**Background**
Spraying contractors and large farms treat small, wet or steep fields where a tractor can't go. They need a battery-powered multirotor drone that sprays crops, travels in a pickup and is ready within minutes. It is sold through farm machinery dealers, who also repair it. Volume is 10,000 a year.

**Goals**
- Carry 10 kg of liquid and spray it all out within one flight.
- Stay under the 25 kg take-off class, with total thrust at least 1.5 times full weight.
- Hover fully loaded on 3.8 kW, and fly for 9 minutes on one pack.
- Stay in the air if one motor fails.
- Hold its line by corrected satellite positioning (RTK), measure its height over the crop, and give the pilot a forward view.
- Fold by hand, without tools, to 900 x 900 mm and at most 700 mm high, and stay folded on a rough track.

**Constraints**
- Battery: the customers' 12-cell pack, 44.4 V, 12 Ah, 4 kg, with a case of 195 x 151 x 56 mm, a handle in front and a strap button on top. It must change without tools.
- Spray tips: standard flat-fan tips with a 15 mm flange and 8 mm flats, run at about 3 bar. The wet side must bear 3.5 bar. Tips must not drip when spraying stops.
- Water-based crop sprays, dust and rain: IP43.
- Hard landings of 3 g with a full tank.
- Dealers must be able to replace an arm, motor or propeller with ordinary hand tools.
- The maker casts, forges, moulds plastics and rubber, machines, works sheet, tube and extrusions, welds, coats and assembles electronics. It has the usual suppliers of motors, pumps, sensors and fasteners, but no composite lay-up.

## Design

**What the brief comes down to**

The mass budget is 13.9 kg with battery, so 23.9 kg with a full tank, or 234 N. Eight rotors at 50 N give 400 N. The load cases are full thrust on every arm, one motor out, 3.5 bar in the spray line, and a 3 g landing.

**1. Eight rotors, so that one may fail**

Four larger propellers would make a smaller aircraft, but with one dead it can't be balanced. With eight, the four rotors nearest the dead one run at 50 N, the opposite one at 41 N and the last two at 21 N each. Lift, tilt and yaw then balance at 283 N, above full weight, if each rotor can reach 50 N.

The propellers are 533 mm across on a 1500 mm circle. Neighbours stand 574 mm apart, which leaves about 37 mm between tips at the closest, lean included. Each motor leans 3° toward its sister on the same fork. At full thrust this adds about 1.9 N·m of yaw (50 N x sin 3° x 0.71 m) to the motor's own 1.2 N·m.

**2. Four forked arms, so that it folds small**

Eight straight arms hinged at the body's edge would each be about 607 mm long. Folded down they would hit the ground, as the arm plane is 513 mm up. Folded sideways by 90°, they would end about 620 mm from the centre, where the brief allows 450 mm.

So four fixed tubes run out to forks 365 mm from the centre, and each fork carries two folding arms of 436 mm. The inner arm folds 101° and the outer 87°, and they lie in pairs. The outer pods then reach 388 mm fore, aft and to each side of the centre.

**3. A sleeve that relieves the hinge in flight**

At 50 N the arm puts 20 N·m on its hinge. The lugs stand about 14 mm apart, so a pin alone would see some 1.5 kN at each. Instead a ribbed nylon sleeve screws onto the fork's 35 x 4 mm thread and draws the arm's 31 mm flange against the stub. The coarse pitch frees it in eight turns by hand. How far creep and vibration slacken it has yet to be worked out.

Folded, each pod snaps into a sprung acetal clip on its neighbour. I estimate 30 N to free it, still to be tested.

**4. Two plates and split clamps at the root**

Two rotors put 61 N·m on a clamp's middle. Plates 40 mm apart take this as about 1.5 kN of push and pull. Shouldered pins set clamp, tube and plate. One plate hole per arm is round and the other is a slot, so that spacing errors don't jam.

The fixed tube is 34.9 x 1.2 mm 6061-T6. It sees about 68 MPa through its pin holes, against a yield of about 275 MPa. The holes' edges see about 170 MPa (3 x 57), so fatigue there is still to be worked out. The folding tube, 25.4 x 1 mm, sees 40 MPa at the flange. Carbon would be lighter, but the maker can't lay it up. This costs mass, as the check shows.

**5. Direct-drive motors with their controllers beside them**

| | Needed | Available |
|---|---|---|
| Hover, per motor | 3800 / 8 = 475 W at the brief's limit; about 530 W at the mass in the check | 770 W peak |
| Current at 1.2 N·m | 16 A (130 rpm/V gives 0.073 N·m/A) | 25 A controller |
| Torque | hover about 0.95 N·m (1.2 x 31.5 / 40), too much; the reshaped blades must bring it to 0.73 N·m (1.2 x 30.3 / 50), to be measured on a thrust stand | 0.8 N·m steady, 1.2 N·m peak |

Controllers in the belly would need three long phase wires per motor and a shared heat sink. In the pod each has its own fan, which draws filtered air from the body through the arm.

Two 688 bearings carry the rotor. The shaft is a light press in the bell, at most 0.012 mm. Retaining compound carries the load, as a heavy press would yield the cast bore.

The blades fold on 5 mm shoulder screws held in hub and cap. An estimated 900 N of blade pull is thus borne in double shear, at 23 MPa.

**6. Tank under the rotors, battery on top of it**

Liquid under the middle keeps the balance as it drains. A blown HDPE tank hangs between the legs on two pegs and a fin, with a sump for the last of the spray. No fastener passes its wall. The battery drops behind a 3 mm lip and is held by a stretched rubber belt.

**7. Spray from four stalks under the side motors**

The downwash carries the spray into the crop. Four size 01 tips pass about 1.6 L/min, so 10 L takes under 7 minutes. Two diaphragm pumps of 0.9 L/min at 3 bar feed them, with bypass valves at 3.5 bar. A sprung valve in each nozzle shuts below 0.7 bar.

**8. A place for each sensor**

- A rotating 24 GHz radar on the left legs looks ahead, down and behind; a fixed one would see one way only.
- The two RTK antennas stand on opposite forks.
- The compass sits inside a right leg, and the camera in the nose.

**9. Wires that fold with the arm**

Two supply wires and a throttle cable run inside the tubes to each pod. At the hinge they bend round a rubber drum of 18 mm, on three wire diameters. Heat-set waves in the fixed tube give the 19 mm that folding draws, and pull it back afterwards. Hoses run outside in clips, so a leak stays away from the electronics.

**Making, at 10,000 a year**
- Die-cast A380, machined at seats and threads: forks, hinge ends, pods, motor mounts, bells, hubs, leg brackets, radar base. Walls need draft.
- Moulded PA6-GF30: sleeves, fans, blades, leg fittings, tray. Moulded ASA: shells, nose, pump housing, radar dome. Acetal: arm clips and nozzles.
- Sawn 6061-T6 tube, drilled except for the skids: arms, legs, stalks, skids.
- Extruded and sawn 6061-T6: root clamps. Stamped sheet: the plates, the lower one 3.04 mm 7075-T6.
- Blow-moulded HDPE: tank. Pressed or die-cut EPDM: boots, grommets, seals.
- Bought: motor windings and magnets, bearings, pumps, battery, antennas, connectors, screws.

**Assembly and service**
1. Build the motors and arms as units.
2. Put the flight board and radio modules on the lower plate. Lay the fixed arms in the lower clamps, add upper clamps and plate, and tighten the clamps last, once the plates have found them.
3. Fit the lower shell with the power board in it, and the right legs; then the tank with tray and pumps, the left legs and the radar.
4. Pin the hinge ends to the forks, screw on the sleeves, bond the arms on, and add propellers and sprinklers.
5. Close the cover, clip in the air filter and belt the battery.

Propellers, motors and nozzles come off with hand tools. An arm leaves with its hinge end, by the sleeve and one pin, after its wires are unplugged in the body. On the four spraying arms the sprinkler is unscrewed first. Pulling the battery plug cuts everything, but turning propellers bar the way to it. So the remote has a stop of its own. The radio module passes it on a separate wire, past the flight board's processor, to switches on the power board that open all eight throttle lines. A speed controller without a signal stops its motor. In the air this drops the aircraft, so the switch is guarded. That all eight motors stop is to be tested.

**Check against the brief**
The model below has none of the reshaped blades, screened pod openings or lighter castings, clamps and plates asked for here; thrust, mass, IP43 and the test of the remote stop hold up its release.
- Payload of 10 kg: missed on the present estimate, as the mass limit below caps the fill.
- Under 25 kg: missed on the present estimate. The aluminium pieces bring the empty aircraft to about 15.7 kg, so 25.7 kg full. Until mass comes out, the fill is limited to about 9 kg. At least 1 kg must come out of castings, clamps and plates, to 24.7 kg on the scales, over the budget but inside the class; their strength has to be checked again.
- Thrust 1.5 times weight: missed on estimate. At the hover's efficiency 50 N takes 475 W x (50 / 29.3)^1.5 = 1060 W; 770 W gives about 40 N, and 320 / 252 = 1.27. The blades must be reshaped to give 50 N on 770 W and within the motor's 1.2 N·m, proved on the thrust stand. If each rotor gives its 50 N, it is 400 / 252 = 1.59 at the heavier estimate.
- Hover on 3.8 kW: missed on estimate, about 4.2 kW at 25.7 kg (3.8 kW at 23.9 kg, times (25.7 / 23.9)^1.5). The reshaped blades cure it if they stay as efficient at part thrust: at 24.7 kg, or 30.3 N a rotor, 8 x 770 W x (30.3 / 50)^1.5 = 2.9 kW, to be measured.
- 9 minutes: missed in a full-weight hover, as 533 Wh / 3.8 kW is 8.4 minutes, and less at the heavier estimate. At the 2.9 kW above the pack would last 11 minutes if run flat, but 8.8 with the usual fifth in reserve. A spraying flight grows lighter; its energy must be worked out, then tested.
- One motor out: missed on estimate, as 40 N a rotor leaves 283 x 40 / 50 = 226 N against 252 N. The cure for thrust restores 283 N, with most motors above their steady torque. How long they bear it sets how soon it must land, and must be calculated; control and heat to be tested in flight.
- Tank emptied in one flight: under 7 minutes of spraying; to be tested with the endurance.
- Folded size: met, 776 mm across the pods, under 820 mm with stowed blades, and 616 mm high. Holding on a rough track: to be tested. Ready within minutes: not shown; eight sleeves of eight turns each are to be timed.
- Battery and spray tips: met at nominal size, both fit without tools. The bay is 195.5 x 151.6 mm; the cap takes 15.2 mm flanges and 8.3 mm flats. The packs' spread is to be measured.
- 3.5 bar, no drip, 3 g landing: to be tested.
- IP43: missed as drawn, as the guard ring's 2.4 mm slots let a 1 mm wire into the motor, and the open 4.5 mm drain under each pod lets one in to the controller. Both need a screen with openings under 1 mm, then the test. About 7 mm² of slits remain at each hinge.
- Positioning, height sensing and forward view: fitted; accuracy to be tested.
- Dealer repair: met with 2 and 2.5 mm hex keys, though a tube bonded to its hinge end is replaced with it.
- Weak spot: the tank's neck may blow as thin as 0.4 mm with an even parison. So the parison is programmed to be thicker there; the neck's wall is still to be proved on first shots.

design.py (build123d, millimetres) builds the pieces and their assembly, and ends with product, the parts list, where each made piece names the folder of its shop programs. Its other words: bodies: what moves as one, the first standing still; joins: how the copies of a body hold; joints: a tree, each at 0 in the pose drawn; stops: copies that meet at the end of a range; cables: drawn only; order: each copy with the way it comes from, and how far; show: about six seconds of the product at work; limbs: a latch, tab or flap that bends as part of its piece; yearly: how many are made in a year; spec: the ratings, loads, sizes and flows of such a product; drives: what moves each axis; tools: tool points with their payload; balances: it walks, flies, swims or balances; tolerances: datums, sizes and fits that matter, by piece. Part 1 of 5:

FILE: design.py
"""Crop-spraying octocopter with folding arms, RTK version. The nose points to -x, the radar hangs on the left leg (-y)."""

import functools
import math
from typing import NamedTuple

from build123d import *


DRAFT = 1
FINE_DRAFT = 0.6
CAST_DRAFT = 2
M3_CLEAR = 3.4
TAPPING_PILOT, SMALL_PILOT = 2.3, 1.7  # for 2.9 and 2.2 mm screws that cut their own thread
PITCH = {2.5: 0.45, 3: 0.5, 4: 0.7, 5: 0.8}

# Rotor layout
ARM_Z = 513
WHEELBASE = 1500
ROTOR_ANGLE = 22.5  # each side of a diagonal
FORK_R = 365
DIAGONALS = (45, 135, 225, 315)
ARMS = ((135, 1), (225, -1), (225, 1), (315, -1), (315, 1), (45, -1), (45, 1), (135, -1))  # M1 to M8: diagonal, side; side 1 turns anticlockwise
SPRAYING = (3, 4, 7, 8)
MOTOR_LEAN = 3
BLADE_POSE = 110  # between arm and blade
_ROTOR = Vector(WHEELBASE / 2, 0).rotate(Axis.Z, ROTOR_ANGLE) - Vector(FORK_R, 0)
ARM_L, SPLAY = _ROTOR.length, math.degrees(math.atan2(_ROTOR.Y, _ROTOR.X))

# Fixed arm and fork; x runs outward from the fork's centre
FIXED_D, FIXED_WALL, FIXED_FROM = 34.925, 1.2, 55
SOCKET_D, SOCKET_MOUTH, SOCKET_FLOOR = 41, -35, -1
FORK_BOLTS, HOSE_CLIP_X = (-28, -7.5), -18
FORK_TOP, FORK_BOTTOM = 22, -24
FORK_POSTS = ((24, 0), (-8, 16), (-8, -16))
COAX_X, SMALL_HOLE, STOPPER_L = 3, 4.5, 3  # for antenna cables and drains; where it is not used it has a stopper
RTK_D, RTK_H, RTK_EAR = 31, 81, 4.4
STUB_D, STUB_ROOT, STUB_PITCH, STUB_BORE = 35, 32, 4, 25  # a coarse 60 degree thread
STUB_NECK, STUB_END = 45, 70
SLOT_HALF, SLOT_END, SLOT_DRAFT = 9.1, 24.5, 1.2

# Folding arm; x runs along it from the fork's centre
PIN_X, PIN_Y, PIN_D, PIN_TOP, PIN_L = 31, 12.5, 5, 19, 28
FOLD, OUTER_FOLD = 101, 87  # of the inner and the outer arm of a folded pair
STOW_LEAN = 12  # the inner arm's blades are turned away from the outer arm's
LUG_IN, LUG_OUT, LUG_EYE = 5, 8.8, 5.5
FLANGE_D, FLANGE_BACK, SPIGOT_D, SPIGOT_BORE, SPIGOT_FLAT = 31, 74, 23.3, 18.4, 7.2
LUG_EDGE, STOP_FROM, STOP_TO = ((PIN_X + 11, -14), (PIN_X + 17, -13.5)), 1, 5  # the fork's horns meet this edge, from and to so far along it
DRUM_R, BOOT_TAIL, BOOT_SQUEEZE, LUG_BACK, CHEEK_D = 9, (10, 12.4), 0.25, 10.9, 15  # the boot that shuts the stub's channel
ARM_D, ARM_WALL = 25.4, 1
SLEEVE_X, SLEEVE_L, SLEEVE_D, SLEEVE_RIBS, SLEEVE_TURNS = 41, 40, 41, 8, 8
THREAD_START, GROOVE_D, GROOVE_TIP, RELIEF = 10, 35.4, 1, (26, 32)  # in the sleeve
CLIP_W, CLIP_T, CLIP_SCREW_Z, CLIP_PLAY = 12, 2.6, -17.3, 0.3
HOOK_H, HOOK_BACK, HOOK_RAMP, POCKET_Y, POCKET = 2.5, 38, 28, 18, (17, 10, 3.5)  # the catch of a folded arm
TONGUE_ROOT, TONGUE_TRAVEL = -7, 13  # the height about which the tongue bends, from the pod's middle, and how far
CLIP_X = SLEEVE_X + SLEEVE_L + SLEEVE_TURNS * STUB_PITCH + CLIP_W / 2
SPIGOT_END = CLIP_X + CLIP_W / 2

# Motor pod; z runs up the motor's shaft from the arm's axis
POD_D, POD_BOTTOM, POD_RIM, POD_WALL = 72, -17, 10, 1.8
NECK_D, NECK_MOUTH, NECK_FLOOR = 31, -92, -51
NECK_CLAMPS, NECK_CLAMP_Z, NECK_EAR = (-81, -67), -17.6, 6
NECK_SCREW_X, NECK_SCREW_Z = -73, 17.5
LENS_W, LENS_H, LENS_Z = 45, 12, 0.5
MOTOR_BOLT_R, MOTOR_BOLT_ANGLES, MOTOR_BOLT_Z, MOUNT_FOOT = 28.5, (54, 126, 234, 306), 2.5, 6.5
STALK_X, STALK_BOLT_R = -26, 16.5
ESC_D, ESC_Z, ESC_NOTCH, ESC_HOLES, BOARD_T = 63, -9, 6.2, ((0, 26), (0, -26)), 1.6
BUSH_L, WIRE_Z, WIRE_WAVE = 10, 3.9, 9
WIRE_D, WIRE_Y, ESC_SUPPLY_X, ESC_SIGNAL_X, PHASE_X, PHASE_ROWS = 3.6, 3.3, -20.5, -26.6, 15.7, (-11, 0, 11)
FET_X, PAD, PAD_GAP, PHASE_PLUG_H = 6.4, (7, 27, 1.5), 1.2, 10
DRAINS = {side: (10, side * 28.3) for side in (1, -1)}  # in the open floor; the one that the lean lifts has a stopper
RING_D, RING_BORE, RING_BAND, RING_TOP, RING_TEETH = 75, 68.4, 15, 19, 36
MOUNT_Z, MOUNT_WEB, MOUNT_TOP, TOWER_D = 11.5, 13.7, 37.5, 22
STATOR_D, STATOR_H, STATOR_Z, STATOR_SLOTS, MAGNETS = 60, 10, 24, 24, 28
BELL_D, YOKE_Z, YOKE_TOP, YOKE_BORE, BELL_TOP = 67, 19.5, 39, 64.6, 46
FAN_BORE, FAN_T, FAN_Z, FAN_VANES, YOKE_SPIGOT = 60.4, 1.4, 14.4, 30, 2.5
BEARING_BORE, BEARING_D, BEARING_W, BEARING_SPLIT = 8, 16, 5, 10.6  # 688
BEARING_Z, BEARING_SEAT, SHAFT_D = (12, 33), BEARING_D - 0.01, BEARING_BORE - 0.02  # seat M7; the shaft, f6, slides in
SHAFT_STEP, ROTOR_BORE = BEARING_Z[1] + BEARING_W, 7  # the rotor is pressed on up to this shoulder
ROTOR_GRIP = 0.012  # at most: the die-cast bell sits on 7 H6/m5, a light press with retaining compound
SHAFT_Z, SHAFT_TOP, SHIM_T, ECLIP_T, ECLIP_GROOVE = 8.5, 49, 0.5, 0.7, 6

# Propeller, 21 x 7 inch
PROP_D, PROP_PITCH = 533, 178
PIVOT_X, HUB_SCREW_X, HUB_PILOT = 24, 11, 13
HUB_DECK, HUB_SEAT, HUB_CAP_TOP, HUB_SCREW_Z = 52, 53, 64, 62
PIVOT_L, PIVOT_SEAT, PIVOT_THREAD, WASHER_D, WASHER_NEST = 12, 2, 5, 10, 0.3
PIVOT_POSITION = 0.05  # the zone for the pivots' holes in hub and cap, which bushed jigs hold
BLADE_EYE, BLADE_ROOT_T, BLADE_FOLD, BLADE_CONE = 7, 6, 92, 0.5
BLADE_Z = HUB_SEAT + 1 + BLADE_ROOT_T / 2
WAVE_Z = BLADE_Z + BLADE_ROOT_T / 2 - WASHER_NEST
HUB_CAP_Z, PIVOT_Z = WAVE_Z + 0.6, HUB_SEAT - PIVOT_SEAT + PIVOT_L
BLADE_ROWS = (  # from the pivot: place, leading edge, trailing edge, thickness, share of the pitch
    (10, 7, -7, 6, 0), (15, 7, -7.5, 5, 0.1), (22, 8, -12, 4.2, 0.4), (32, 11, -23, 3.8, 0.75), (45, 13, -33, 3.4, 0.95), (62, 13, -32, 3.1, 1),
    (90, 12, -27, 2.8, 1), (130, 11, -21, 2.4, 1), (170, 10, -16, 2, 1), (210, 9, -11.5, 1.7, 1), (PROP_D / 2 - PIVOT_X, 8, -8, 1.4, 1))

# Body
SHELL_WALL, SHELL_DRAFT, COVER_DRAFT, COVER_EDGE = 2.2, 2, 3, 7
NOSE_X, TAIL_X = -126, 130
_PLAN_HALF = [(NOSE_X, 76, 10), (-82, 120, 10), (82, 120, 10), (TAIL_X, 72, 10), (TAIL_X, 56, 10), (118, 44, 10)]
PLAN = [*_PLAN_HALF, *((x, -y, r) for x, y, r in reversed(_PLAN_HALF))]
ROOF, ROOF_CROWN = [(140, 536), (71, 544.5, 20), (59, 542, 20), (0, 542.6, 2000)], 1400
BELLY = [(134, 497.7), (68, 450.5, 6), (51, 457, 6)]
BELLY_Z = BELLY[-1][1]
GROMMET_D, GROMMET_R = 38, 143
CORNER_POSTS = [(x, y) for x in (-112, 112) for y in (-62, 62)]
POST_L = 40
UPPER_T, LOWER_T, SADDLE_H, SADDLE_W, SADDLE_FROM, SADDLE_L = 1.9, 3.04, 20, 52, 57, 54
SADDLE_GAP, SADDLE_BOLTS = 0.4, ((-22, 8), (22, 41))  # each half passes two screws, and is tapped for the other two and for its plate
DOWELS, DOWEL_D, DOWEL_L = (7, 47), 4, 4  # along the clamp; each stands in plate, clamp and tube
DOWEL_HEAD, DOWEL_HEAD_L, DOWEL_SLOT = 6, 3, 0.5  # a plate has a hole for the inner head, and a slot for the outer
HAND_HOLE = 84  # in the upper plate, over the motors' plugs
DECK_Z = ARM_Z - SADDLE_H
FLOOR_Z = DECK_Z - LOWER_T
POWER_BOARD, POWER_BOARD_Z, POWER_BOARD_HOLES = (-92, 76, -50, 50), 466, [(x, y) for x in (-87, 0, 71) for y in (-45, 45)]
FLIGHT_BOARD, FLIGHT_BOARD_X, FLIGHT_BOARD_HOLES, DAMPER_H = (-23, 23, -28, 28), -91, [(x, y) for x in (-19, 19) for y in (-24, 24)], 8
NOSE_WALL, INTAKE_DEPTH, CAMERA_DEPTH, CAMERA_Y, LAMP_AT = 1.8, 11, 24, -17.5, (46, -10)
GRILLE_PLAY, WINDOW_WALL, WINDOW_BACK, GRILLE_ARM, GRILLE_BARB = 0.2, 1.1, 2.6, (-49, -37, 1.1), 0.55  # the grille's two clips
NOSE_SCREWS = [(way * x, y) for way in (1, -1) for x, y in ((59, -9), (45.8, -30))]
PANEL_X, PANEL_SCREWS, PANEL_SOCKETS = 94, ((0, 42), (0, -42)), ((0, -28), (0, -13), (0, 13), (0, 28))
LEAD_HOLE, CABLE_HOLE, WEEP_D = 11, 8, 0.9  # for grommets, and to drain each keel
WELL_HALF, WELL_Y, PLATE_Y = 72, 90.5, 115  # the walled wells in which the legs stand, and the lower plate that roofs them
LEAD_D, LEAD_X, LEAD_Y, LEAD_PADS, TERMINAL_H = 7, (33, 18), -79, ((-50, -36), (-70, -36)), 6  # plus and minus
BULLETS, BULLET_BODY, BULLET_L, BULLET_GRIP = ((-6.5, 7), (6.5, 6)), 10.4, 22, 11  # place and size of their plugs in the power socket
MOTOR_SOCKET_R, SIGNAL_SOCKET_R, GNSS_SEAT = 29, 13, 539.9
POWER_PORTS = {"motor link": (-56, 10), "service link": (-56, -9), "pump 1": (70, -28), "radar": (70, -13), "level": (70, 13), "pump 2": (70, 28)}
FLIGHT_PORTS = {"motor link": (18, 10), "service link": (18, -9), "GNSS": (-6, 23.5), "compass": (6, 23.5), "radio": (-6, -23.5), "RTK": (6, -23.5),
                "lamps": (-18, 9), "USB": (-18, -9)}

# Landing gear; lengths run up a leg from the skid's axis
LEG_X, LEG_HALF, TRACK, LEG_SPLAY, SKID_Z = 5, 53, 482, 16, 15
LEG_D, LEG_WALL, LEG_FOOT, LEG_TOP = 19.05, 1, 12.5, 488
SKID_D, SKID_L, SKID_X, FOOT_L, FOOT_END = 20.637, 486, 8, 50, 4
COLLAR_D, COLLAR_L, TEE_TOP = 25, 24, 44
TEE_SCREW, BRACKET_SCREW, BRACKET_MOUTH, LEG_CLIP_AT = 32, 470, 461, 422
CROSSBARS, CROSSBAR_HOLES = {-1: (108, 310), 1: (57,)}, (-20, 0, 20)
TANK_BAR_AT, TANK_PLUG_AT, RADAR_BAR_AT = 257, 335, 158
CABLE_CLIP_L, CABLE_EYE = 8, -18
BRACKET_Y, BRACKET_SCREWS = 104, (-38, -20, 20, 38)
COMPASS, COMPASS_AT, COMPASS_BED, BRACKET_BORE, BRACKET_KEY = (10, 28, 7), 446, (-5.5, -3.5), 17.6, 5  # in the right rear leg

# Tank, battery and pumps
TANK_WALL, TANK_ROUND, TANK_TOP = 2, 20, 375
TANK_SECTION = [(120, TANK_TOP), (146, 296), (141, 260), (70, 240)]
TANK_SIDE = [(-138, 390), (-160, 316), (-124, 205), (120, 205), (149, 316), (132, 390)]
SUMP_ROUND, SUMP_SECTION, SUMP_SIDE = 12, [(76, 260), (40, 179)], [(-62, 270), (-4, 170), (58, 170), (112, 224), (122, 270)]
SENSOR_X, SENSOR_Y, SENSOR_Z = 55, -83, 229  # the level sensor's seat, under a pocket that opens into the sump
POCKET_HALF, POCKET_ROUND, POCKET_BLEND, SUMP_BLEND = 22, 5, 4, 3.5
NECK_TOP, NECK_LEAN, DUCT_LEAN, DUCT_D, MOUTH_D = (204.5, 403.5), 15, 50, 78, 83.6
SHOULDER = (114, 318, 54)  # a ball that blends the neck into the wall: y, z, radius
CAP_D, CAP_H, CAP_PITCH, CAP_RIBS, SEAL_T = 96, 24, 5, 18, 2
CAP_RIDGES = ((10, 36), (20, 31), (30, 22))  # across the top, each side of the middle: how far out, and half the length
FIN_BOLT, FIN_T, FIN_BUSH, FIN_CREASE, CHEEK_T = (188, 295), 4, 10, (12, 56), 4
TICKS, TICK_Y, TICK = (263.5, 289, 312.5, 336, 362), -105, (14, 2.5, 0.2)  # 2 to 10 litres
BOSS_HOLE, BOSS_H, PORT_THREAD, PORT_PITCH, PORT_SEAT = 24, 8, 20, 1.5, 1.7  # the two screwed ports; the seat is their seal, squeezed
PLUG_D, PLUG_REACH, PLUG_BOSS = 20, 122, 14.5
TRAY_Z, TRAY_FRONT, TRAY_FEET, EAR_HALF = 379, -158, [(x, y) for x in (-108, 57) for y in (-60, 60)], 8
BATTERY, BATTERY_REAR, HANDLE_X, TRAY_LIP = (195, 151, 56), 47, -178, 3  # the bay takes 151 x 195 x 70
BELT_W, BELT_T, BELT_STUD_Z, BELT_HOOK_X, TONGUE_T = 30, 3, 361, -134, 4.4
BUTTON_D, BUTTON_NECK, BELT_SHORT = 11, 6, 1.2  # the belt is moulded so much short at each button and at the handle
PORT_AT = (22, 437)  # inboard of the leg, and up it
PUMP_X, PUMP_Y, PUMP_TOP, PUMP_SCREW_X, PUMP_CABLE_Y = 179, 38, 375, 12, 11
HOUSING_FEET = ((100, -46), (100, 46))
INSERT_D, INSERT_L, INSERT_THREAD, INSERT_COVER = 5.6, 11.5, 10, 1.8  # blind, and shut in by the plastic
ROOF_HOLE, ROOF_FLANGE, ROOF_FLANGE_T, FOOT_T = 9, 16, 1.2, 1.2
CUP_HOLE, CUP_FLANGE, CUP_FLANGE_T = 25, 36, 1.8  # the pegs' sockets
HOSE_D, HOSE_BORE, SUCTION_D, SUCTION_BORE = 6, 4, 8, 5

# Sprinklers; z runs up from the underside of the pod
STALK_TOP, STALK_END, STALK_WALL, STALK_INLET, STALK_COLLAR, FLANGE_T = -4.4, -184, 0.9, -78, (-38, -20), 4
VALVE_Z, VALVE_X, OUTLET_Z, HEAD_D, NOZZLE_SCREW_Z = -22, 23, -56, 17, 6
CUFF_D, CUFF_H = 22.6, 11
NOZZLE_SPIGOT, NIPPLE_TOP, HOSE_HOLE, STALK_KEY = 14, 27, 12, 2
SEAT_D, SEAT_BORE, VALVE_LIFT = 5.8, 3.6, 2.2  # of the anti-drip valve
LEDGE_START, LEDGE_RAMP, DETENT, TIP_FLATS = -68, 8, 0.15, 8  # in the caps
TIP_SEAL, TIP_SEAL_T, TIP_SEAT = (15.4, 10), 3, 2.55  # the seat is the seal, squeezed

# Radar; z runs outward along its shaft
RADAR_Y, RADAR_Z, RADAR_D, RADAR_L, RADAR_FLANGE = 207, 167, 109, 152, 27
RADAR_BOLTS = [(x, z) for x in (-18, 18) for z in (-15, 15)]
RADAR_WEB, RADAR_SOCKET = (2, 6.4), (0, 42)
RADAR_VENT, VENT_HOLE, VENT_D, VENT_T = (0, -42), 3, 7.6, 0.3  # the sealed dome breathes through a membrane, low in the flange
RADAR_STATOR_D, RADAR_STATOR_H, RADAR_ROTOR_D, COIL_D, COIL_T, CARRIER_DECK = 40, 8, 48, (62, 73), 2.5, 35
CARRIER_GRIP = 0.03  # of the shaft's knurled seat in the plastic carrier
ANTENNA_SCREWS, RECEIVER_Z = ((-30, 96), (30, 96)), 70
INDEX_AT, INDEX_Z, INDEX_MAGNET = (41, 210), 31.5, (3, 4)  # radius and angle of the magnet that marks each turn


# ---------------------------------------------------------------- features that many pieces share
CUT, KEEP = Mode.SUBTRACT, Mode.INTERSECT
ALONG_X = Plane.YZ  # sketch in y and z, grow along +x
ALONG_Y = Plane.XZ  # sketch in x and z, grow along -y
UP, DOWN = (0, 0, 1), (0, 0, -1)
FLIP, Z_ALONG_X = Rot(180, 0, 0), Rot(0, 90, 0)


def tan(degrees):
    return math.tan(math.radians(degrees))


def polar(r, degrees):
    return r * math.cos(math.radians(degrees)), r * math.sin(math.radians(degrees))


def rectangle(x0, x1, y0, y1, r=0):
    return [(x0, y0, r), (x1, y0, r), (x1, y1, r), (x0, y1, r)]


def symmetric(half):
    """An outline from its half on the +x side."""
    return [*half, *((-p[0], *p[1:]) for p in reversed(half) if p[0])]


def inset(points, by):
    """The outline of corners (x, y) or (x, y, radius), moved inward."""
    spots = [Vector(*p[:2]) for p in points]
    turn = math.copysign(1, sum(a.cross(b).Z for a, b in zip(spots, spots[1:] + spots[:1])))
    out = []
    for k, (p, here) in enumerate(zip(points, spots)):
        come, go = (here - spots[k - 1]).normalized(), (spots[(k + 1) % len(spots)] - here).normalized()
        moved = here + Vector(-come.Y - go.Y, come.X + go.X) * (turn * by / (1 + come.dot(go)))
        radius = p[2] if len(p) > 2 else 0
        out.append((moved.X, moved.Y, radius and max(radius - by * turn * math.copysign(1, come.cross(go).Z), 0.3)))
    return out


def sides(points, z=0):
    """The lines and arcs through corners (x, y) or (x, y, radius), in order."""
    spots, corners, edges = [Vector(*p[:2], z) for p in points], [], []
    for k, (p, here) in enumerate(zip(points, spots)):
        back, on = (spots[k - 1] - here).normalized(), (spots[(k + 1) % len(spots)] - here).normalized()
        if len(p) > 2 and p[2]:
            half = math.radians(back.get_angle(on)) / 2
            reach = p[2] / math.tan(half)
            corners.append((here + back * reach, here + (back + on).normalized() * (p[2] / math.sin(half) - p[2]), here + on * reach))
        else:
            corners.append((here,))
    for corner, following in zip(corners, corners[1:] + corners[:1]):
        if len(corner) > 1:
            edges.append(Edge.make_three_point_arc(*corner))
        if (following[0] - corner[-1]).length > 1e-5:
            edges.append(Edge.make_line(corner[-1], following[0]))
    return edges


def outline(points, z=0):
    return Wire(sides(points, z))


def drafted_face(a, b):
    """The plane or cone between an edge and its inset copy."""
    if a.geom_type == GeomType.LINE:
        return Face(Wire.make_polygon([a @ 0, a @ 1, b @ 1, b @ 0]))
    if (a.arc_center - b.arc_center).cross(Vector(UP)).length > 1e-6:
        return Face.make_surface_from_curves(a, b)
    return Face.revolve(Edge.make_line(a @ 0, b @ 0), math.degrees(a.length / a.radius), Axis(a.arc_center, (a % 0).cross(a % 0.1)))


class Turned(BasePartObject):
    """A profile of (radius, height) corners, revolved about the plane's z."""

    def __init__(self, profile, on=Plane.XY, mode=Mode.ADD):
        super().__init__(on * Solid.revolve(Plane.XZ * Face(outline(profile)), 360, Axis.Z), mode=mode)


class Post(Turned):
    """A round boss or pin, d across at z0, that narrows by its draft toward z1."""

    def __init__(self, d, z0, z1, draft=0, on=Plane.XY, mode=Mode.ADD):
        super().__init__([(0, z0), (d / 2, z0), (d / 2 - abs(z1 - z0) * tan(draft), z1), (0, z1)], on, mode)


class Prism(BasePartObject):
    """An outline at z0, extruded to z1 with draft; with "back" it is also extruded the other way."""

    def __init__(self, points, z0, z1, draft=0, back=None, on=Plane.XY, mode=Mode.ADD):
        levels = [z0, z1] if back is None else [back, z0, z1]
        if draft:
            rings = [sides(inset(points, abs(z - z0) * tan(draft)), z) for z in levels]
            walls = [drafted_face(a, b) for low, high in zip(rings, rings[1:]) for a, b in zip(low, high)]
            solid = Solid(Shell([Face(Wire(rings[0])), *walls, Face(Wire(rings[-1]))])).fix()
        else:
            solid = Solid.extrude(Face(outline(points, levels[0])), (0, 0, z1 - levels[0]))
        super().__init__(on * solid, mode=mode)


def gate_land(r, z0, z1, width):
    """A small flat on a round casting's +x side, where its runner is sheared off."""
    return Prism(rectangle(r - 1, r + 0.05, -width / 2, width / 2), z0, z1, mode=Mode.PRIVATE)


class Bore(NamedTuple):
    """A hole that is drilled after moulding or sawing; depth is that of its full diameter, lead the chamfer at its mouth."""

    at: tuple
    along: tuple
    d: float
    depth: float
    tap: float = 0
    thread: float = 0
    ream: bool = False
    lead: float = 0


def tapped(at, along, size, thread):
    return Bore(at, along, size - PITCH[size], thread + 2 * PITCH[size], size, thread)


class Drilled(BasePartObject):
    """Cuts a list of bores; threads are left at their major diameter."""

    def __init__(self, bores):
        tools = []
        for b in bores:
            mouth = [(0, -0.3), (b.tap / 2, -0.3), (b.tap / 2, b.thread), (b.d / 2, b.thread)] if b.tap else [(0, -0.3), (b.d / 2, -0.3)]
            if b.lead:
                mouth = [(0, -0.3), (b.d / 2 + b.lead, -0.3), (b.d / 2 + b.lead, 0), (b.d / 2, b.lead)]
            profile = [*mouth, (b.d / 2, b.depth), (0, b.depth + b.d / 2 / tan(59))]
            tools.append(Plane(b.at, z_dir=b.along) * Solid.revolve(Plane.XZ * Face(outline(profile)), 360, Axis.Z))
        super().__init__(Part(tools), mode=CUT)


def thread_rib(profile, pitch, start, turns, phase=0):
    """A right-handed rib of that (radius, height) profile about z; its helix crosses +x at the height of start."""
    path = Helix(pitch, pitch * turns, profile[0][0], mode=Mode.PRIVATE)
    return Pos(0, 0, start + pitch * phase / 360) * Rot(0, 0, phase) * Solid.sweep(Plane.XZ * Face(outline(profile)), path, is_frenet=True)


def vee(tip_r, tip, base_r):
    """The section of a 60 degree thread, from its base to its flat tip."""
    half = tip / 2 + abs(tip_r - base_r) * tan(30)
    return [(base_r, -half), (tip_r, -tip / 2), (tip_r, tip / 2), (base_r, half)]


def tube(d, wall, length, bores=()):
    with BuildPart() as part:
        with BuildSketch():
            Circle(d / 2)
            Circle(d / 2 - wall, mode=CUT)
        extrude(amount=length)
        if bores:
            Drilled(bores)
    return part.part


# ---------------------------------------------------------------- fixed arms and forks
FIXED_L = FORK_R + SOCKET_FLOOR - FIXED_FROM
FIXED_BORES = [*(Bore((FIXED_D / 2, 0, FORK_R + x - FIXED_FROM), (-1, 0, 0), M3_CLEAR, FIXED_D + 1) for x in FORK_BOLTS),
               # the lower clamp's dowels set the tube; the upper clamp's have room to follow their plate
               *(Bore((way * FIXED_D / 2, 0, SADDLE_FROM + along - FIXED_FROM), (-way, 0, 0), DOWEL_D + play, 3) for along in DOWELS
                 for way, play in ((1, 0.1), (-1, 0.5)))]
STUBS = {side: Rot(0, 0, side * SPLAY) for side in (1, -1)}
PINS = {side: tuple((STUBS[side] * Pos(PIN_X, side * PIN_Y)).position)[:2] for side in STUBS}
FORK_BORES = [
    *(Bore(tuple((stub * Pos(STUB_END, 0)).position), tuple((stub * Pos(-1, 0)).position), STUB_BORE, 52) for stub in STUBS.values()),
    *(Bore((x, 0, FORK_TOP), DOWN, M3_CLEAR, 8) for x in FORK_BOLTS),
    *(tapped((x, 0, FORK_BOTTOM), UP, 3, 8) for x in (*FORK_BOLTS, HOSE_CLIP_X)),
    *(Bore((*p, PIN_TOP), DOWN, PIN_D + 0.03, PIN_TOP, ream=True) for p in PINS.values()),
    *(tapped((*p, -PIN_TOP), UP, 4, 12) for p in PINS.values()),
    *(tapped((*p, FORK_TOP), DOWN, 3, 6.5) for p in FORK_POSTS),
    tapped((*FORK_POSTS[0], FORK_BOTTOM), UP, 5, 7.5),
    Bore((COAX_X, 0, FORK_TOP), DOWN, SMALL_HOLE, FORK_TOP - FORK_BOTTOM + 1)]
HOSE_CLIP_BORES = [Bore((0, 0, 0), DOWN, M3_CLEAR, 4)]


def make_fixed_tube():
    return tube(FIXED_D, FIXED_WALL, FIXED_L, FIXED_BORES)


def fork_trunk():
    """The socket and both stubs, still solid."""
    rim = STUB_ROOT / 2 - 0.6
    with BuildPart(mode=Mode.PRIVATE) as trunk:
        Turned([(0, SOCKET_MOUTH), (SOCKET_D / 2 - 0.4, SOCKET_MOUTH), (SOCKET_D / 2 - 0.4, -2, 6), (16, 10), (0, 11)], ALONG_X)
        with Locations(*STUBS.values()):
            Turned([(0, 1), (15.4, 1), (STUB_D / 2 - 0.4, SLOT_END + 6), (STUB_D / 2 - 0.4, STUB_NECK), (STUB_ROOT / 2, STUB_NECK + 1.5),
                    (STUB_ROOT / 2, STUB_END - 0.7), (rim, STUB_END - 0.1), (0, STUB_END + 0.4)], ALONG_X)
    return trunk.part


def folded(side):
    """What folding does to an arm, in the arm's own axes."""
    return Pos(PIN_X, side * PIN_Y) * Rot(0, 0, side * (FOLD if side > 0 else OUTER_FOLD)) * Pos(-PIN_X, -side * PIN_Y)


def fold_stops(side):
    """Two horns beside the pin, on which the lugs of the fully folded arm bear."""
    start, end = (Vector(x, -y) for x, y in LUG_EDGE)
    near, far = ((STUBS[1] * folded(1) * Pos(start + (end - start).normalized() * along)).position for along in (STOP_FROM, STOP_TO))
    horn = [(x, side * y) for x, y in ((near.X + 0.4, 12), (near.X, near.Y), (far.X, far.Y), (far.X - 1.5, far.Y - 1.6), (far.X - 2, 12))]
    gap = Prism([(side * y, way * (LUG_IN + (y - far.Y) * tan(DRAFT))) for y, way in ((0, -1), (60, -1), (60, 1), (0, 1))], -20, 20, on=ALONG_X, mode=Mode.PRIVATE)
    return [Prism(horn, way * (LUG_IN - 1), way * 11.5, FINE_DRAFT, mode=Mode.PRIVATE) - gap for way in (1, -1)]


def channel_half(y):
    """Half the height of a stub's channel, so far from the fork's middle."""
    return SLOT_HALF + (y - PINS[1][1]) * tan(SLOT_DRAFT)


def stub_channel(side):
    """The channel in a stub, open to the side, in which the hinge end swings; it ends in a seat for the boot's drum, and runs on between the webs."""
    floor, seat, (x, y) = STUB_BORE / 2 - 0.4, DRUM_R - 0.1, PINS[side]
    with BuildPart(mode=Mode.PRIVATE) as channel:
        with Locations(STUBS[side]):
            Prism(rectangle(-60, 200, 0, side * 200), -floor, floor)
            Post(2 * floor, 0, 200, on=ALONG_X)
        Prism([(side * out, way * channel_half(out)) for out, way in ((1, -1), (120, -1), (120, 1), (1, 1))], SOCKET_MOUTH + 1, 120, on=ALONG_X, mode=KEEP)
    with BuildPart(mode=Mode.PRIVATE) as wall:
        Prism([(-90, 0), (x - 3, 0), (x - 3.4, y), (x - seat, y), (x - seat - 0.2, side * 45), (-90, side * 45)], -30, 30)
        with Locations((x, y)):
            Post(2 * seat, -30, 30, mode=CUT)
        add(fork_trunk(), mode=KEEP)
    return channel.part - wall.part - fold_stops(side)


def fork_socket():
    """The fixed tube's seat, and behind it the passage to both stubs for cables and cooling air."""
    taper = FIXED_D / 2 + 0.04 + 60 * tan(FINE_DRAFT)
    seat = Turned([(0, SOCKET_FLOOR - 60), (taper, SOCKET_FLOOR - 60), (FIXED_D / 2 + 0.04, SOCKET_FLOOR), (0, SOCKET_FLOOR)], ALONG_X, Mode.PRIVATE)
    return seat + Prism(rectangle(-17.2, 17.2, -10.2, 10.2, 10), SOCKET_FLOOR, 14.5, CAST_DRAFT, on=ALONG_X, mode=Mode.PRIVATE)


def make_fork(machined=True):
    with BuildPart() as fork:
        add(fork_trunk())
        for side, stub in STUBS.items():
            # each turn of the thread starts and ends in the stub's channel
            add([stub * Pos(SLEEVE_X, 0) * Z_ALONG_X * thread_rib(vee(STUB_D / 2, 0.9, STUB_ROOT / 2 - 0.3), STUB_PITCH, THREAD_START + 0.17, 8 / 9,
                    side * 90 + 20 + 360 * k) for k in range(4)])
            add(fold_stops(side))
            # webs and ribs that carry the pin
            x, y = PINS[side]
            for way in (1, -1):
                Prism([(SOCKET_MOUTH + 2, side * 17), (x - 2, y + side * 3.5), (x, side * 16), (-2, side * 12), (SOCKET_MOUTH + 2, side * 12)], way * 7.5,
                      way * 11.5, CAST_DRAFT)
                for start in ((SOCKET_MOUTH + 5, side * 6), (-2, side * 3)):
                    span = Vector(x, y) - Vector(*start)
                    with Locations(Pos(*start) * Rot(0, 0, math.degrees(math.atan2(span.Y, span.X)))):
                        Prism(rectangle(0, span.length, -1.2, 1.2), way * 10, way * (PIN_TOP - 1.5), CAST_DRAFT)
                with Locations((x, y)):
                    Post(CHEEK_D, way * 7.5, way * 11.4, CAST_DRAFT)
                    Post(11, way * 7.5, way * PIN_TOP, CAST_DRAFT)
                    Post(2.8, way * PIN_TOP, way * 11.6, CAST_DRAFT, mode=CUT)
        # spines for the bolts, posts for the antennas
        for top in (FORK_TOP, FORK_BOTTOM):
            Prism(rectangle(SOCKET_MOUTH + 1.5, 8, -4.2, 4.2, 3.5), math.copysign(12, top), top, CAST_DRAFT)
            with Locations(FORK_POSTS[0]):
                Post(9.4, 0, top, DRAFT)
        with Locations(*FORK_POSTS[1:]):
            Post(7.6, 10, FORK_TOP, CAST_DRAFT)
        for room in (fork_socket(), *map(stub_channel, STUBS)):
            add(room, mode=CUT)
        if machined:
            Drilled(FORK_BORES)
    return fork.part


def make_hose_clip(machined=True):
    with BuildPart() as clip:
        Prism(rectangle(-8.5, 8.5, -2.5, 0), 0, 3, back=-3, on=ALONG_X)
        with Locations((0, 9, -6), (0, -9, -6)):
            Post(11.4, -3, 3, on=ALONG_X)
            Post(7.4, -4, 4, on=ALONG_X, mode=CUT)
        if machined:
            Drilled(HOSE_CLIP_BORES)
    return clip.part


def make_rtk_radome():
    """Stands on the fork's three posts."""
    ears = [(x - COAX_X, y) for x, y in FORK_POSTS]
    with BuildPart() as radome:
        Turned([(0, 0), (RTK_D / 2, 0), (RTK_D / 2 - 0.8, RTK_H, 1.5), (0, RTK_H)])
        for x, y in ears:
            with Locations(Rot(0, 0, math.degrees(math.atan2(y, x)))):
                Prism([(10, -7.5), (math.hypot(x, y) + 4.2, -4.5, 3.5), (math.hypot(x, y) + 4.2, 4.5, 3.5), (10, 7.5)], 0, RTK_EAR, DRAFT)
        Post(RTK_D - 3.6, 0, RTK_H - 1.8, FINE_DRAFT, mode=CUT)
        with Locations(*ears):
            Post(M3_CLEAR, 0, RTK_EAR, mode=CUT)
    return radome.part


# ---------------------------------------------------------------- folding arms
ARM_TUBE_L = ARM_L + NECK_FLOOR - FLANGE_BACK
ARM_TUBE_BORES = [Bore((ARM_D / 2, 0, ARM_L + NECK_SCREW_X - FLANGE_BACK), (-1, 0, 0), 3.1, 3), Bore((-ARM_D / 2, 0, CLIP_X - FLANGE_BACK), (1, 0, 0), 3.1, 3)]
_SCREW_WAYS = [Vector(0, *polar(1, angle)) for angle in (90 + MOTOR_LEAN, 270 - MOTOR_LEAN)]  # the clip's screw sets the motor's lean: a hole for each hand
HINGE_END_BORES = [Bore((PIN_X, -PIN_Y, LUG_OUT), DOWN, PIN_D + 0.03, 2 * LUG_OUT + 1, ream=True),
                   *(tapped(tuple(Vector(CLIP_X, 0) + way * SPIGOT_D / 2), tuple(-way), 3, 5.5) for way in _SCREW_WAYS)]
CLIP_BORES = [Bore((0, 0, CLIP_SCREW_Z), UP, 3.1, 8)]


def make_arm_tube():
    return tube(ARM_D, ARM_WALL, ARM_TUBE_L, ARM_TUBE_BORES)


def make_wire_bush():
    """Grips the three wires in the arm tube's end, and lets the cooling air by; it is slit, to go on behind their plugs"""
    reach, half = WIRE_Y + WIRE_D / 2, WIRE_D / 2 - 0.1
    with BuildPart() as bush:
        Turned([(0, 0), (ARM_D / 2 - ARM_WALL - 0.4, 0), (ARM_D / 2 - ARM_WALL + 0.25, 1.5), (ARM_D / 2 - ARM_WALL + 0.25, BUSH_L), (0, BUSH_L)])
        Prism(rectangle(-WIRE_Z - half, half - WIRE_Z, -reach, reach, half - 0.1), 0, BUSH_L, mode=CUT)
        Prism(rectangle(0, 8, -6.5, 6.5, 3.5), 0, BUSH_L, mode=CUT)
        Prism(rectangle(-WIRE_Z, 1, -1.2, 1.2), 0, BUSH_L, mode=CUT)
        Prism(rectangle(7, ARM_D, -0.6, 0.6), 0, BUSH_L, mode=CUT)
    return bush.part


def lug_layer(way, more=0):
    """The wedge that one lug fills, or more than that outward; it follows the flare of the stub's channel."""
    rise, out = (STUB_END + 2 - PIN_X) * tan(FINE_DRAFT), LUG_OUT + more
    return Prism([(PIN_X - 10, way * (LUG_IN + rise / 4)), (STUB_END + 2, way * (LUG_IN - rise)), (STUB_END + 2, way * (out + rise)),
                  (PIN_X - 10, way * (out - rise / 4))], -60, 60, on=ALONG_Y, mode=Mode.PRIVATE)


def spigot_core():
    """The spigot's bore, with two flats behind the tapped holes."""
    r, length = SPIGOT_BORE / 2, SPIGOT_END - FLANGE_BACK
    with BuildPart(mode=Mode.PRIVATE) as core:
        Turned([(0, FLANGE_BACK), (r, FLANGE_BACK), (r + length * tan(FINE_DRAFT), SPIGOT_END), (0, SPIGOT_END)], ALONG_X)
        Prism(rectangle(-20, 20, -SPIGOT_FLAT, SPIGOT_FLAT), SPIGOT_END, FLANGE_BACK, FINE_DRAFT, on=ALONG_X, mode=KEEP)
    return core.part


def lug_outline(inside):
    """An eye round the pin, the pad that meets the fork's horn, and a back that lies behind the boot; inside: the corners of its other edge."""
    reach, (_, (pad_x, pad_y)) = LUG_EYE * math.sqrt(2), LUG_EDGE
    return [(PIN_X - reach, -PIN_Y, LUG_EYE), (PIN_X, -PIN_Y - reach, LUG_EYE), (PIN_X + reach - 0.9, -PIN_Y - 0.9, 1), LUG_EDGE[0], (pad_x, pad_y, 1),
            (pad_x - pad_y - LUG_BACK, -LUG_BACK, 1), (STUB_END + 1, -LUG_BACK), *inside]


def lug_flank(y):
    """The point at that y on the 45 degree line that leaves the eye toward the arm's axis."""
    return PIN_X - LUG_EYE * math.sqrt(2) + PIN_Y + y, y


def make_hinge_boot():
    """Shuts the stub's channel: its drum turns in the fork's seat, and its tail wipes roof and floor. The wires bend round the drum, on three diameters"""
    inner, outer = BOOT_TAIL
    half = lambda x: channel_half((STUBS[1] * Pos(x, PIN_Y)).position.Y) + BOOT_SQUEEZE
    with BuildPart() as boot:
        with Locations((PIN_X, -PIN_Y)):
            Post(2 * DRUM_R, -12, 12)
        Prism([(PIN_X, -outer), (STUB_END, -outer), (STUB_END, -inner), (PIN_X + 15, -inner, 8), (PIN_X, -PIN_Y + DRUM_R - 1.5)], -12, 12)
        Prism([(x, way * half(x)) for x, way in ((0, -1), (STUB_END, -1), (STUB_END, 1), (0, 1))], -40, 40, on=ALONG_Y, mode=KEEP)
        for way in (1, -1):
            add(lug_layer(way, 4) & Prism(lug_outline([(STUB_END + 1, 6), lug_flank(6)]), -FLANGE_D, FLANGE_D, mode=Mode.PRIVATE), mode=CUT)
        with Locations((PIN_X, -PIN_Y)):
            Post(PIN_D + 0.2, -12, 12, mode=CUT)
    return boot.part


def make_hinge_end(machined=True):
    """Its bore and the window between its lugs pass the motor's supply plug."""
    r, lug = SPIGOT_D / 2, lug_outline([(STUB_END + 1, 6), (*lug_flank(-3), 4)])
    spigot = [(r, FLANGE_BACK), (r, SPIGOT_END - 0.7), (r - 0.7, SPIGOT_END)] if machined else [(r + 0.8, FLANGE_BACK), (r + 0.25, SPIGOT_END)]
    with BuildPart() as end:
        for way in (1, -1):
            add(lug_layer(way) & Prism(lug, -FLANGE_D, FLANGE_D, mode=Mode.PRIVATE))
        Turned([(0, STUB_END), (FLANGE_D / 2, STUB_END), (FLANGE_D / 2 - 0.1, FLANGE_BACK), *spigot, (0, SPIGOT_END)], ALONG_X)
        Prism(rectangle(-3.7, 3.7, 13, FLANGE_D / 2 + 0.05), STUB_END, STUB_END + 2.2, on=ALONG_X)  # land for the gate
        add(spigot_core(), mode=CUT)
        Prism(rectangle(-8.3, 8.3, -4.4, 4.4, 1.5), FLANGE_BACK, STUB_END, DRAFT, on=ALONG_X, mode=CUT)
        if machined:
            Drilled(HINGE_END_BORES)
    return end.part


def make_sleeve(machined=True):
    """A union nut: its lip draws the hinge end's flange against the stub. The thread is cut, not moulded on a turning core"""
    lip, minor, mouth = FLANGE_BACK - SLEEVE_X, STUB_ROOT / 2 + 0.15, GROOVE_D / 2 + 0.2
    with BuildPart() as sleeve:
        Turned([(mouth + 0.3, 0), (SLEEVE_D / 2 - 0.4, 0), (SLEEVE_D / 2 - 0.8, lip, 2), (16, 37.5, 2), (15.4, SLEEVE_L), (ARM_D / 2 + 0.15, SLEEVE_L),
                (ARM_D / 2 + 0.25, lip), (minor, lip), (minor + 0.25, 8), (mouth, 7)])
        with PolarLocations(0, SLEEVE_RIBS):
            Prism(rectangle(18.8, SLEEVE_D / 2 + 0.8, -3.5, 3.5, 0.8), 0, 30, FINE_DRAFT)
        if machined:
            Turned(rectangle(minor - 1, mouth - 0.1, *RELIEF), mode=CUT)
            for k in range(-1, 5):
                add(thread_rib(vee(GROOVE_D / 2, GROOVE_TIP, minor - 0.15), STUB_PITCH, THREAD_START, 1, 360 * k - 90), mode=CUT)
    return sleeve.part


def neighbour(side):
    """Where the pod of the arm that folds beside it lies, as (y, z) at an arm's clip; the two pods of a pair lean alike."""
    own, other = (Rot(0, 0, (1 - s) * 45) * Pos(FORK_R, 0) * STUBS[s] * folded(s) for s in (side, -side))
    at = ((own * Rot(side * MOTOR_LEAN, 0, 0)).inverse() * other * Pos(ARM_L, 0)).position
    return round(at.Y, 1), round(at.Z, 1)

def make_clip(side, machined):
    """A collar with a sprung tongue. The neighbour's pod presses it down on the ramp, and the hook snaps into the pod's pocket; a pull of some 30 N frees it."""
    y, z = neighbour(side)
    wall, under, top = y + POD_D / 2 + CLIP_PLAY, z + POD_BOTTOM - 2 * CLIP_PLAY, z + POD_BOTTOM + HOOK_H
    foot = y + POCKET_Y + POCKET[1] / 2 + CLIP_PLAY
    crest = foot - (top - under) / tan(HOOK_BACK)
    tip = crest - 1 - (top - under + 1.4) / tan(HOOK_RAMP)
    jaw = [(-10, z + 5), (wall, z + 5, 2), (wall, under, 1), (foot, under), (crest, top), (crest - 1, top), (tip, under - 1.4), (tip, under - CLIP_T),
           (wall + CLIP_T, under - CLIP_T, CLIP_T + 1), (wall + CLIP_T, z + 5 - CLIP_T, 1), (-10, z + 5 - CLIP_T)]
    bore, half = ARM_D / 2 + 0.05, CLIP_W / 2
    with BuildPart() as clip:
        for way in (1, -1):
            Post(ARM_D + 5.6, 0, way * half, DRAFT, ALONG_X)
        Prism(jaw, 0, half, DRAFT, -half, ALONG_X)
        Prism(rectangle(-3.4, 3.4, CLIP_SCREW_Z, -13, 0.5), 0, 3.6, FINE_DRAFT, -3.6, ALONG_X)
        Turned([(0, -half), (bore + 0.6, -half), (bore, 0.6 - half), (bore, half - 0.6), (bore + 0.6, half), (0, half)], ALONG_X, CUT)
        if machined:
            Drilled(CLIP_BORES)
    return clip.part


def make_arm_clip(machined=True):
    return make_clip(1, machined)


def make_outer_arm_clip(machined=True):
    return make_clip(-1, machined)


# ---------------------------------------------------------------- motor pods
STALK_BOLTS = [(STALK_X + x, y) for x, y in (polar(STALK_BOLT_R, a) for a in (0, 120, 240))]
MOTOR_BOLTS = [polar(MOTOR_BOLT_R, a) for a in MOTOR_BOLT_ANGLES]
BASE_BORES = [
    Bore((NECK_MOUTH, 0, 0), (1, 0, 0), ARM_D + 0.1, NECK_FLOOR - NECK_MOUTH, lead=0.6),
    *(Bore((x, -NECK_EAR, NECK_CLAMP_Z), (0, 1, 0), M3_CLEAR, NECK_EAR - 0.5) for x in NECK_CLAMPS),
    *(tapped((x, 0, NECK_CLAMP_Z), (0, 1, 0), 3, NECK_EAR + 1) for x in NECK_CLAMPS),
    tapped((NECK_SCREW_X, 0, NECK_SCREW_Z), DOWN, 3, 7),
    *(Bore((*p, MOUNT_FOOT), DOWN, M3_CLEAR, 5) for p in MOTOR_BOLTS), *(Bore((*p, POD_BOTTOM), UP, SMALL_HOLE, POD_WALL + 0.7) for p in DRAINS.values()),
    *(tapped((*p, ESC_Z), DOWN, 3, 5.2) for p in ESC_HOLES),
    *(tapped((*p, POD_BOTTOM), UP, 3, 6.2) for p in STALK_BOLTS)]
MOUNT_BORES = [tapped((*p, MOUNT_FOOT), UP, 3, MOUNT_WEB - MOUNT_FOOT + 1) for p in MOTOR_BOLTS]
BELL_BORES = [tapped((way * HUB_SCREW_X, 0, BELL_TOP), DOWN, 3, 7.5) for way in (1, -1)]
HUB_BORES = [*(tapped((way * PIVOT_X, 0, BELL_TOP), UP, 4, 8.8) for way in (1, -1)),
             *(Bore((way * PIVOT_X, 0, HUB_SEAT), DOWN, PIN_D, PIVOT_SEAT) for way in (1, -1)),
             *(Bore((way * HUB_SCREW_X, 0, HUB_CAP_Z), DOWN, M3_CLEAR, 15) for way in (1, -1))]
HUB_CAP_BORES = [Bore((way * PIVOT_X, 0, PIVOT_Z), DOWN, PIN_D + 0.03, 4.5, ream=True) for way in (1, -1)]
PADS = [(PHASE_X + way * FET_X, 0) for way in (-1, 1)]


def lens_outline(play=0):
    return inset(rectangle(-LENS_W / 2, LENS_W / 2, LENS_Z - LENS_H / 2, LENS_Z + LENS_H / 2, 5.5), play)


def oval(x, half, top, bottom):
    """A section of the pod's neck: two half ellipses that meet in the parting."""
    across = Plane.YZ.offset(x)
    return Wire([across * Edge.make_ellipse(half, top, start_angle=0, end_angle=180),
                 across * Edge.make_ellipse(half, -bottom, start_angle=180, end_angle=360)])


def pod_room():
    r, floor = POD_D / 2 - POD_WALL, POD_BOTTOM + POD_WALL
    return Turned([(0, floor), (r - 0.9, floor, 1.5), (r - 0.2, POD_RIM), (0, POD_RIM)], mode=Mode.PRIVATE)


def neck_room():
    """The tube's seat, and behind it a way for the wires and their plug."""
    seat = Turned([(0, NECK_MOUTH), (ARM_D / 2 - 0.25, NECK_MOUTH), (ARM_D / 2 - 1, NECK_FLOOR), (0, NECK_FLOOR + 6.5)], ALONG_X, Mode.PRIVATE)
    return seat + Prism(rectangle(-9.6, 9.6, -7.9, 7.9, 6.2), NECK_FLOOR, -30, DRAFT, on=ALONG_X, mode=Mode.PRIVATE)


def under_pod(grow=0):
    """Hollows in the pod's underside: two pockets for the hook of the neighbour's clip, and one in each ridge that cools the controller."""
    pockets = [(rectangle(-POCKET[0] / 2, POCKET[0] / 2, y - POCKET[1] / 2, y + POCKET[1] / 2, 1), POD_BOTTOM + POCKET[2]) for y in (-POCKET_Y, POCKET_Y)]
    ridges = [(rectangle(x - 2, x + 2, -11, 11, 1), ESC_Z - PAD_GAP - POD_WALL) for x, _ in PADS]
    return [Prism(inset(edge, -grow), POD_BOTTOM + grow, top + grow, CAST_DRAFT, mode=Mode.PRIVATE) for edge, top in pockets + ridges]


def make_motor_base(machined=True):
    r, floor = POD_D / 2, POD_BOTTOM + POD_WALL
    with BuildPart() as base:
        Turned([(0, POD_BOTTOM), (r - 0.6, POD_BOTTOM, 3), (r, 0), (r - 0.3, POD_RIM), (0, POD_RIM)])
        add(Rot(0, 0, 90) * gate_land(r, -1.45, 1.45, 8.4))
        # neck with its clamp
        Post(NECK_D, NECK_MOUTH, NECK_FLOOR + 2, 0, ALONG_X)
        add(Solid.make_loft([oval(NECK_FLOOR + 2, 15.2, 15, -15), oval(-38, 14.6, POD_RIM - 0.2, -14.4), oval(-28, 15.5, POD_RIM - 0.5, -14.8)], ruled=True))
        Prism(rectangle(NECK_CLAMPS[0] - 5, NECK_CLAMPS[1] + 5, -NECK_EAR - 0.1, NECK_EAR + 0.1, 1.5), -12, NECK_CLAMP_Z - 4, DRAFT)
        with Locations(*((x, 0) for x in (NECK_CLAMPS[0] - 5.5, sum(NECK_CLAMPS) / 2, NECK_CLAMPS[1] + 5.5))):
            Prism(rectangle(-1.1, 1.1, -NECK_EAR - 3.5, NECK_EAR + 3.5), -11.5, NECK_CLAMP_Z - 5, DRAFT)
        with Locations((NECK_SCREW_X, 0)):
            Post(8.5, 13, NECK_SCREW_Z, CAST_DRAFT)
        with Locations(*STALK_BOLTS[1:]):
            Post(7.4, 0, POD_BOTTOM, DRAFT)
        add(pod_room(), mode=CUT)
        # bosses for the motor, the controller and a sprinkler
        for angle in MOTOR_BOLT_ANGLES:
            with Locations(Rot(0, 0, angle) * Pos(MOTOR_BOLT_R, 0)):
                Prism([(-5.2, -5.2, 5), (6.2, -5.2, 1), (6.2, 5.2, 1), (-5.2, 5.2, 5)], floor - 0.3, POD_RIM, FINE_DRAFT)
                Post(7.2, POD_BOTTOM, MOTOR_BOLT_Z, DRAFT, mode=CUT)
                Post(7.4, POD_RIM, MOUNT_FOOT, CAST_DRAFT, mode=CUT)
        with Locations(*ESC_HOLES):
            Post(7.5, floor - 0.5, ESC_Z, CAST_DRAFT)
        with Locations(STALK_BOLTS[0]):
            Post(7.5, floor - 0.5, POD_BOTTOM + 5, CAST_DRAFT)
        # ridges under the controller's switches, and the walls of the hollows
        with Locations(*PADS):
            Prism(rectangle(-PAD[0] / 2 - 0.4, PAD[0] / 2 + 0.4, -PAD[1] / 2 - 0.4, PAD[1] / 2 + 0.4, 0.6), floor - 0.3, ESC_Z - PAD_GAP, CAST_DRAFT)
        add(under_pod(1.5))
        add(under_pod(), mode=CUT)
        add(neck_room(), mode=CUT)
        Prism(rectangle(NECK_MOUTH - 1, NECK_CLAMPS[1] + 9, -1.4, 1.4), NECK_CLAMP_Z - 6, -10, DRAFT, mode=CUT)
        Prism(lens_outline(), 25, r + 1, 0, on=ALONG_X, mode=CUT)
        if machined:
            Drilled(BASE_BORES)
    return base.part


def make_speed_controller():
    """The bare board"""
    with BuildPart() as board:
        with BuildSketch():
            Circle(ESC_D / 2)
            for angle in MOTOR_BOLT_ANGLES:
                with Locations(polar(MOTOR_BOLT_R + 0.5, angle)):
                    Circle(ESC_NOTCH, mode=CUT)
            with Locations(*ESC_HOLES):
                Circle(1.6, mode=CUT)
            with Locations((ESC_SUPPLY_X, WIRE_Y), (ESC_SUPPLY_X, -WIRE_Y), *((PHASE_X, y) for y in PHASE_ROWS)):
                Circle(1.5, mode=CUT)
        extrude(amount=BOARD_T)
    return board.part


def make_thermal_pad():
    """Drawn at its free thickness; the controller squeezes it by a fifth"""
    with BuildPart() as pad:
        Box(*PAD, align=(Align.CENTER, Align.CENTER, Align.MIN))
    return pad.part


def make_phase_socket():
    """A 3.5 mm bullet socket with the angled plug of a motor lead"""
    with BuildPart() as socket:
        Turned([(0, -BOARD_T), (1.47, -BOARD_T), (1.47, 0), (2.3, 0), (2.3, 6), (2.7, 6), (2.7, PHASE_PLUG_H + 2, 1), (0, PHASE_PLUG_H + 2)])
        with Locations((0, 0, PHASE_PLUG_H)):
            Post(3.6, 0, -5, on=ALONG_X)
    return socket.part


def make_lamp_lens():
    with BuildPart() as lens:
        Turned(rectangle(POD_D / 2 - POD_WALL, POD_D / 2 + 0.2, -POD_RIM, POD_RIM))
        Prism(lens_outline(0.05), 0, POD_D, on=ALONG_X, mode=KEEP)
    return lens.part


def make_guard_ring():
    r, bore = RING_D / 2, RING_BORE / 2
    with BuildPart() as ring:
        Turned([(bore - 1, RING_BAND), (r, RING_BAND), (r - 0.1, 17), (bore + 1.3, RING_TOP), (bore - 1, RING_TOP)])
        Turned(rectangle(30, bore, POD_RIM, MOUNT_Z))
        with PolarLocations(0, RING_TEETH):
            Prism(rectangle(bore - 1.2, r - 0.2, -1.8, 1.8), RING_BAND, POD_RIM, FINE_DRAFT)
        Post(RING_BORE, MOUNT_Z, RING_TOP, -DRAFT, mode=CUT)
        with Locations(*MOTOR_BOLTS):
            Post(7.6, POD_RIM - 1, MOUNT_Z + 1, mode=CUT)
    return ring.part


TOWER_FOOT = [(12.6, MOUNT_WEB, 1.5), (12.2, STATOR_Z)]
SEAT_STEP, LEAD_IN = 6.9, 0.3


def bearing_seats(machined):
    """The bore of a tower that carries two bearings, from its top down."""
    low, high, seat = BEARING_Z[0] + BEARING_W, BEARING_Z[1], BEARING_SEAT / 2
    if machined:
        return [(seat + LEAD_IN, MOUNT_TOP), (seat, MOUNT_TOP - LEAD_IN), (seat, high), (SEAT_STEP, high), (6.5, STATOR_Z), (SEAT_STEP, low), (seat, low),
                (seat, MOUNT_Z + LEAD_IN), (seat + LEAD_IN, MOUNT_Z)]
    return [(7.7, MOUNT_TOP), (7.5, high + 0.3), (SEAT_STEP, high + 0.3), (6.5, STATOR_Z), (SEAT_STEP, low - 0.3), (7.5, low - 0.3), (7.7, MOUNT_Z)]


def make_motor_mount(machined=True):
    """Carries the stator and both bearings; its feet stand in sockets of the base"""
    rim, r = BELL_D / 2 - 0.7, TOWER_D / 2
    seat = [(r, STATOR_Z), (r, MOUNT_TOP - 0.5), (r - 0.5, MOUNT_TOP)] if machined else [(12.19, STATOR_Z + 0.3), (r + 0.6, STATOR_Z + 0.3),
            (r + 0.3, MOUNT_TOP)]
    with BuildPart() as mount:
        Turned([(rim, MOUNT_Z), (rim - 0.1, MOUNT_WEB), *TOWER_FOOT, *seat, *bearing_seats(machined)])
        add(gate_land(rim, MOUNT_Z, MOUNT_Z + 2, 4.6))
        with PolarLocations(0, 4):
            Prism([(15.5, -6, 2), (27.5, -10, 2), (27.5, 10, 2), (15.5, 6, 2)], MOUNT_Z, MOUNT_WEB + 0.5, -3, mode=CUT)
        with Locations(*MOTOR_BOLTS):
            Post(7.2, MOUNT_Z, MOUNT_FOOT, CAST_DRAFT)
        if machined:
            Drilled(MOUNT_BORES)
    return mount.part


def make_bell(machined=True):
    """The motor's top, ribbed underneath. The magnet ring's spigot, the shaft's bore and the propeller's seat and pilot are turned."""
    r, stock, spigot, bore = BELL_D / 2, 0 if machined else 0.3, YOKE_BORE / 2 - 0.02, ROTOR_BORE / 2
    pilot, end, seat, slope = HUB_PILOT / 2, YOKE_TOP - YOKE_SPIGOT, 21, 4.1
    if machined:
        top, hole = [(bore, SHAFT_TOP), (pilot - 0.4, SHAFT_TOP), (pilot, SHAFT_TOP - 0.4), (pilot, BELL_TOP), (seat, BELL_TOP)], [(bore, SHAFT_STEP)]
        skirt = [(spigot, YOKE_TOP), (spigot, end + 0.4), (spigot - 0.4, end)]
    else:
        top = [(bore - 0.3, SHAFT_TOP), (pilot + stock, SHAFT_TOP), (pilot + stock + 0.1, BELL_TOP + stock), (seat - slope * stock, BELL_TOP + stock)]
        skirt, hole = [(spigot + stock + 0.1, YOKE_TOP - stock), (spigot + stock, end)], [(bore - 0.3, SHAFT_STEP), (bore - 0.5, 44)]
    with BuildPart() as bell:
        with PolarLocations(0, 10):
            Prism(rectangle(6, r - 2, -0.85, 0.85), BELL_TOP - 0.8, YOKE_TOP + 0.5, CAST_DRAFT)
        Turned([(0, YOKE_TOP), (r - 1, YOKE_TOP), (r - 1, 42.2), (seat, BELL_TOP - 1), (0, BELL_TOP - 1)], mode=KEEP)
        Turned([*top, (r - 0.15, 43, 1), (r, YOKE_TOP - stock), *skirt, (30.8, end), (30.5, 41.8, 1), (seat, BELL_TOP - 1.7), (7, BELL_TOP - 1.7, 1),
                (6.8, SHAFT_STEP + 1.2), (5.2, SHAFT_STEP + 1), (5.1, SHAFT_STEP), *hole])
        add(gate_land(r, YOKE_TOP - stock, YOKE_TOP + 1.5, 6.2))
        with PolarLocations(HUB_SCREW_X, 2):
            Post(7, BELL_TOP - 1, YOKE_TOP + 0.3, CAST_DRAFT)
        if machined:
            Drilled(BELL_BORES)
    return bell.part


def make_motor_fan():
    """Hangs from the magnet ring, draws air from the arm past the controller and under the coils, and throws it out of the guard ring's slots"""
    r, bore, spigot = BELL_D / 2 - 0.2, FAN_BORE / 2, YOKE_BORE / 2 - 0.03
    with BuildPart() as fan:
        Turned([(bore, YOKE_Z - FAN_T), (r, YOKE_Z - FAN_T), (r, YOKE_Z), (spigot, YOKE_Z), (spigot, YOKE_Z + YOKE_SPIGOT - 0.4),
                (spigot - 0.4, YOKE_Z + YOKE_SPIGOT), (bore + 0.2, YOKE_Z + YOKE_SPIGOT)])
        with PolarLocations(0, FAN_VANES):
            Prism(rectangle(bore + 0.1, r - 0.1, -0.65, 0.65), YOKE_Z - FAN_T, FAN_Z, DRAFT)
    return fan.part


GROOVE_TOP = BEARING_Z[0] - SHIM_T


def make_motor_shaft(grip=ROTOR_GRIP):
    r, seat = SHAFT_D / 2, (ROTOR_BORE + grip) / 2
    with BuildPart() as shaft:
        Turned([(0, SHAFT_Z), (r - 0.5, SHAFT_Z), (r, SHAFT_Z + 0.5), (r, SHAFT_STEP), (seat, SHAFT_STEP), (seat, SHAFT_TOP - 0.5), (seat - 0.5, SHAFT_TOP),
                (0, SHAFT_TOP)])
        Turned(rectangle(ECLIP_GROOVE / 2, r + 1, GROOVE_TOP - 0.8, GROOVE_TOP), mode=CUT)
    return shaft.part
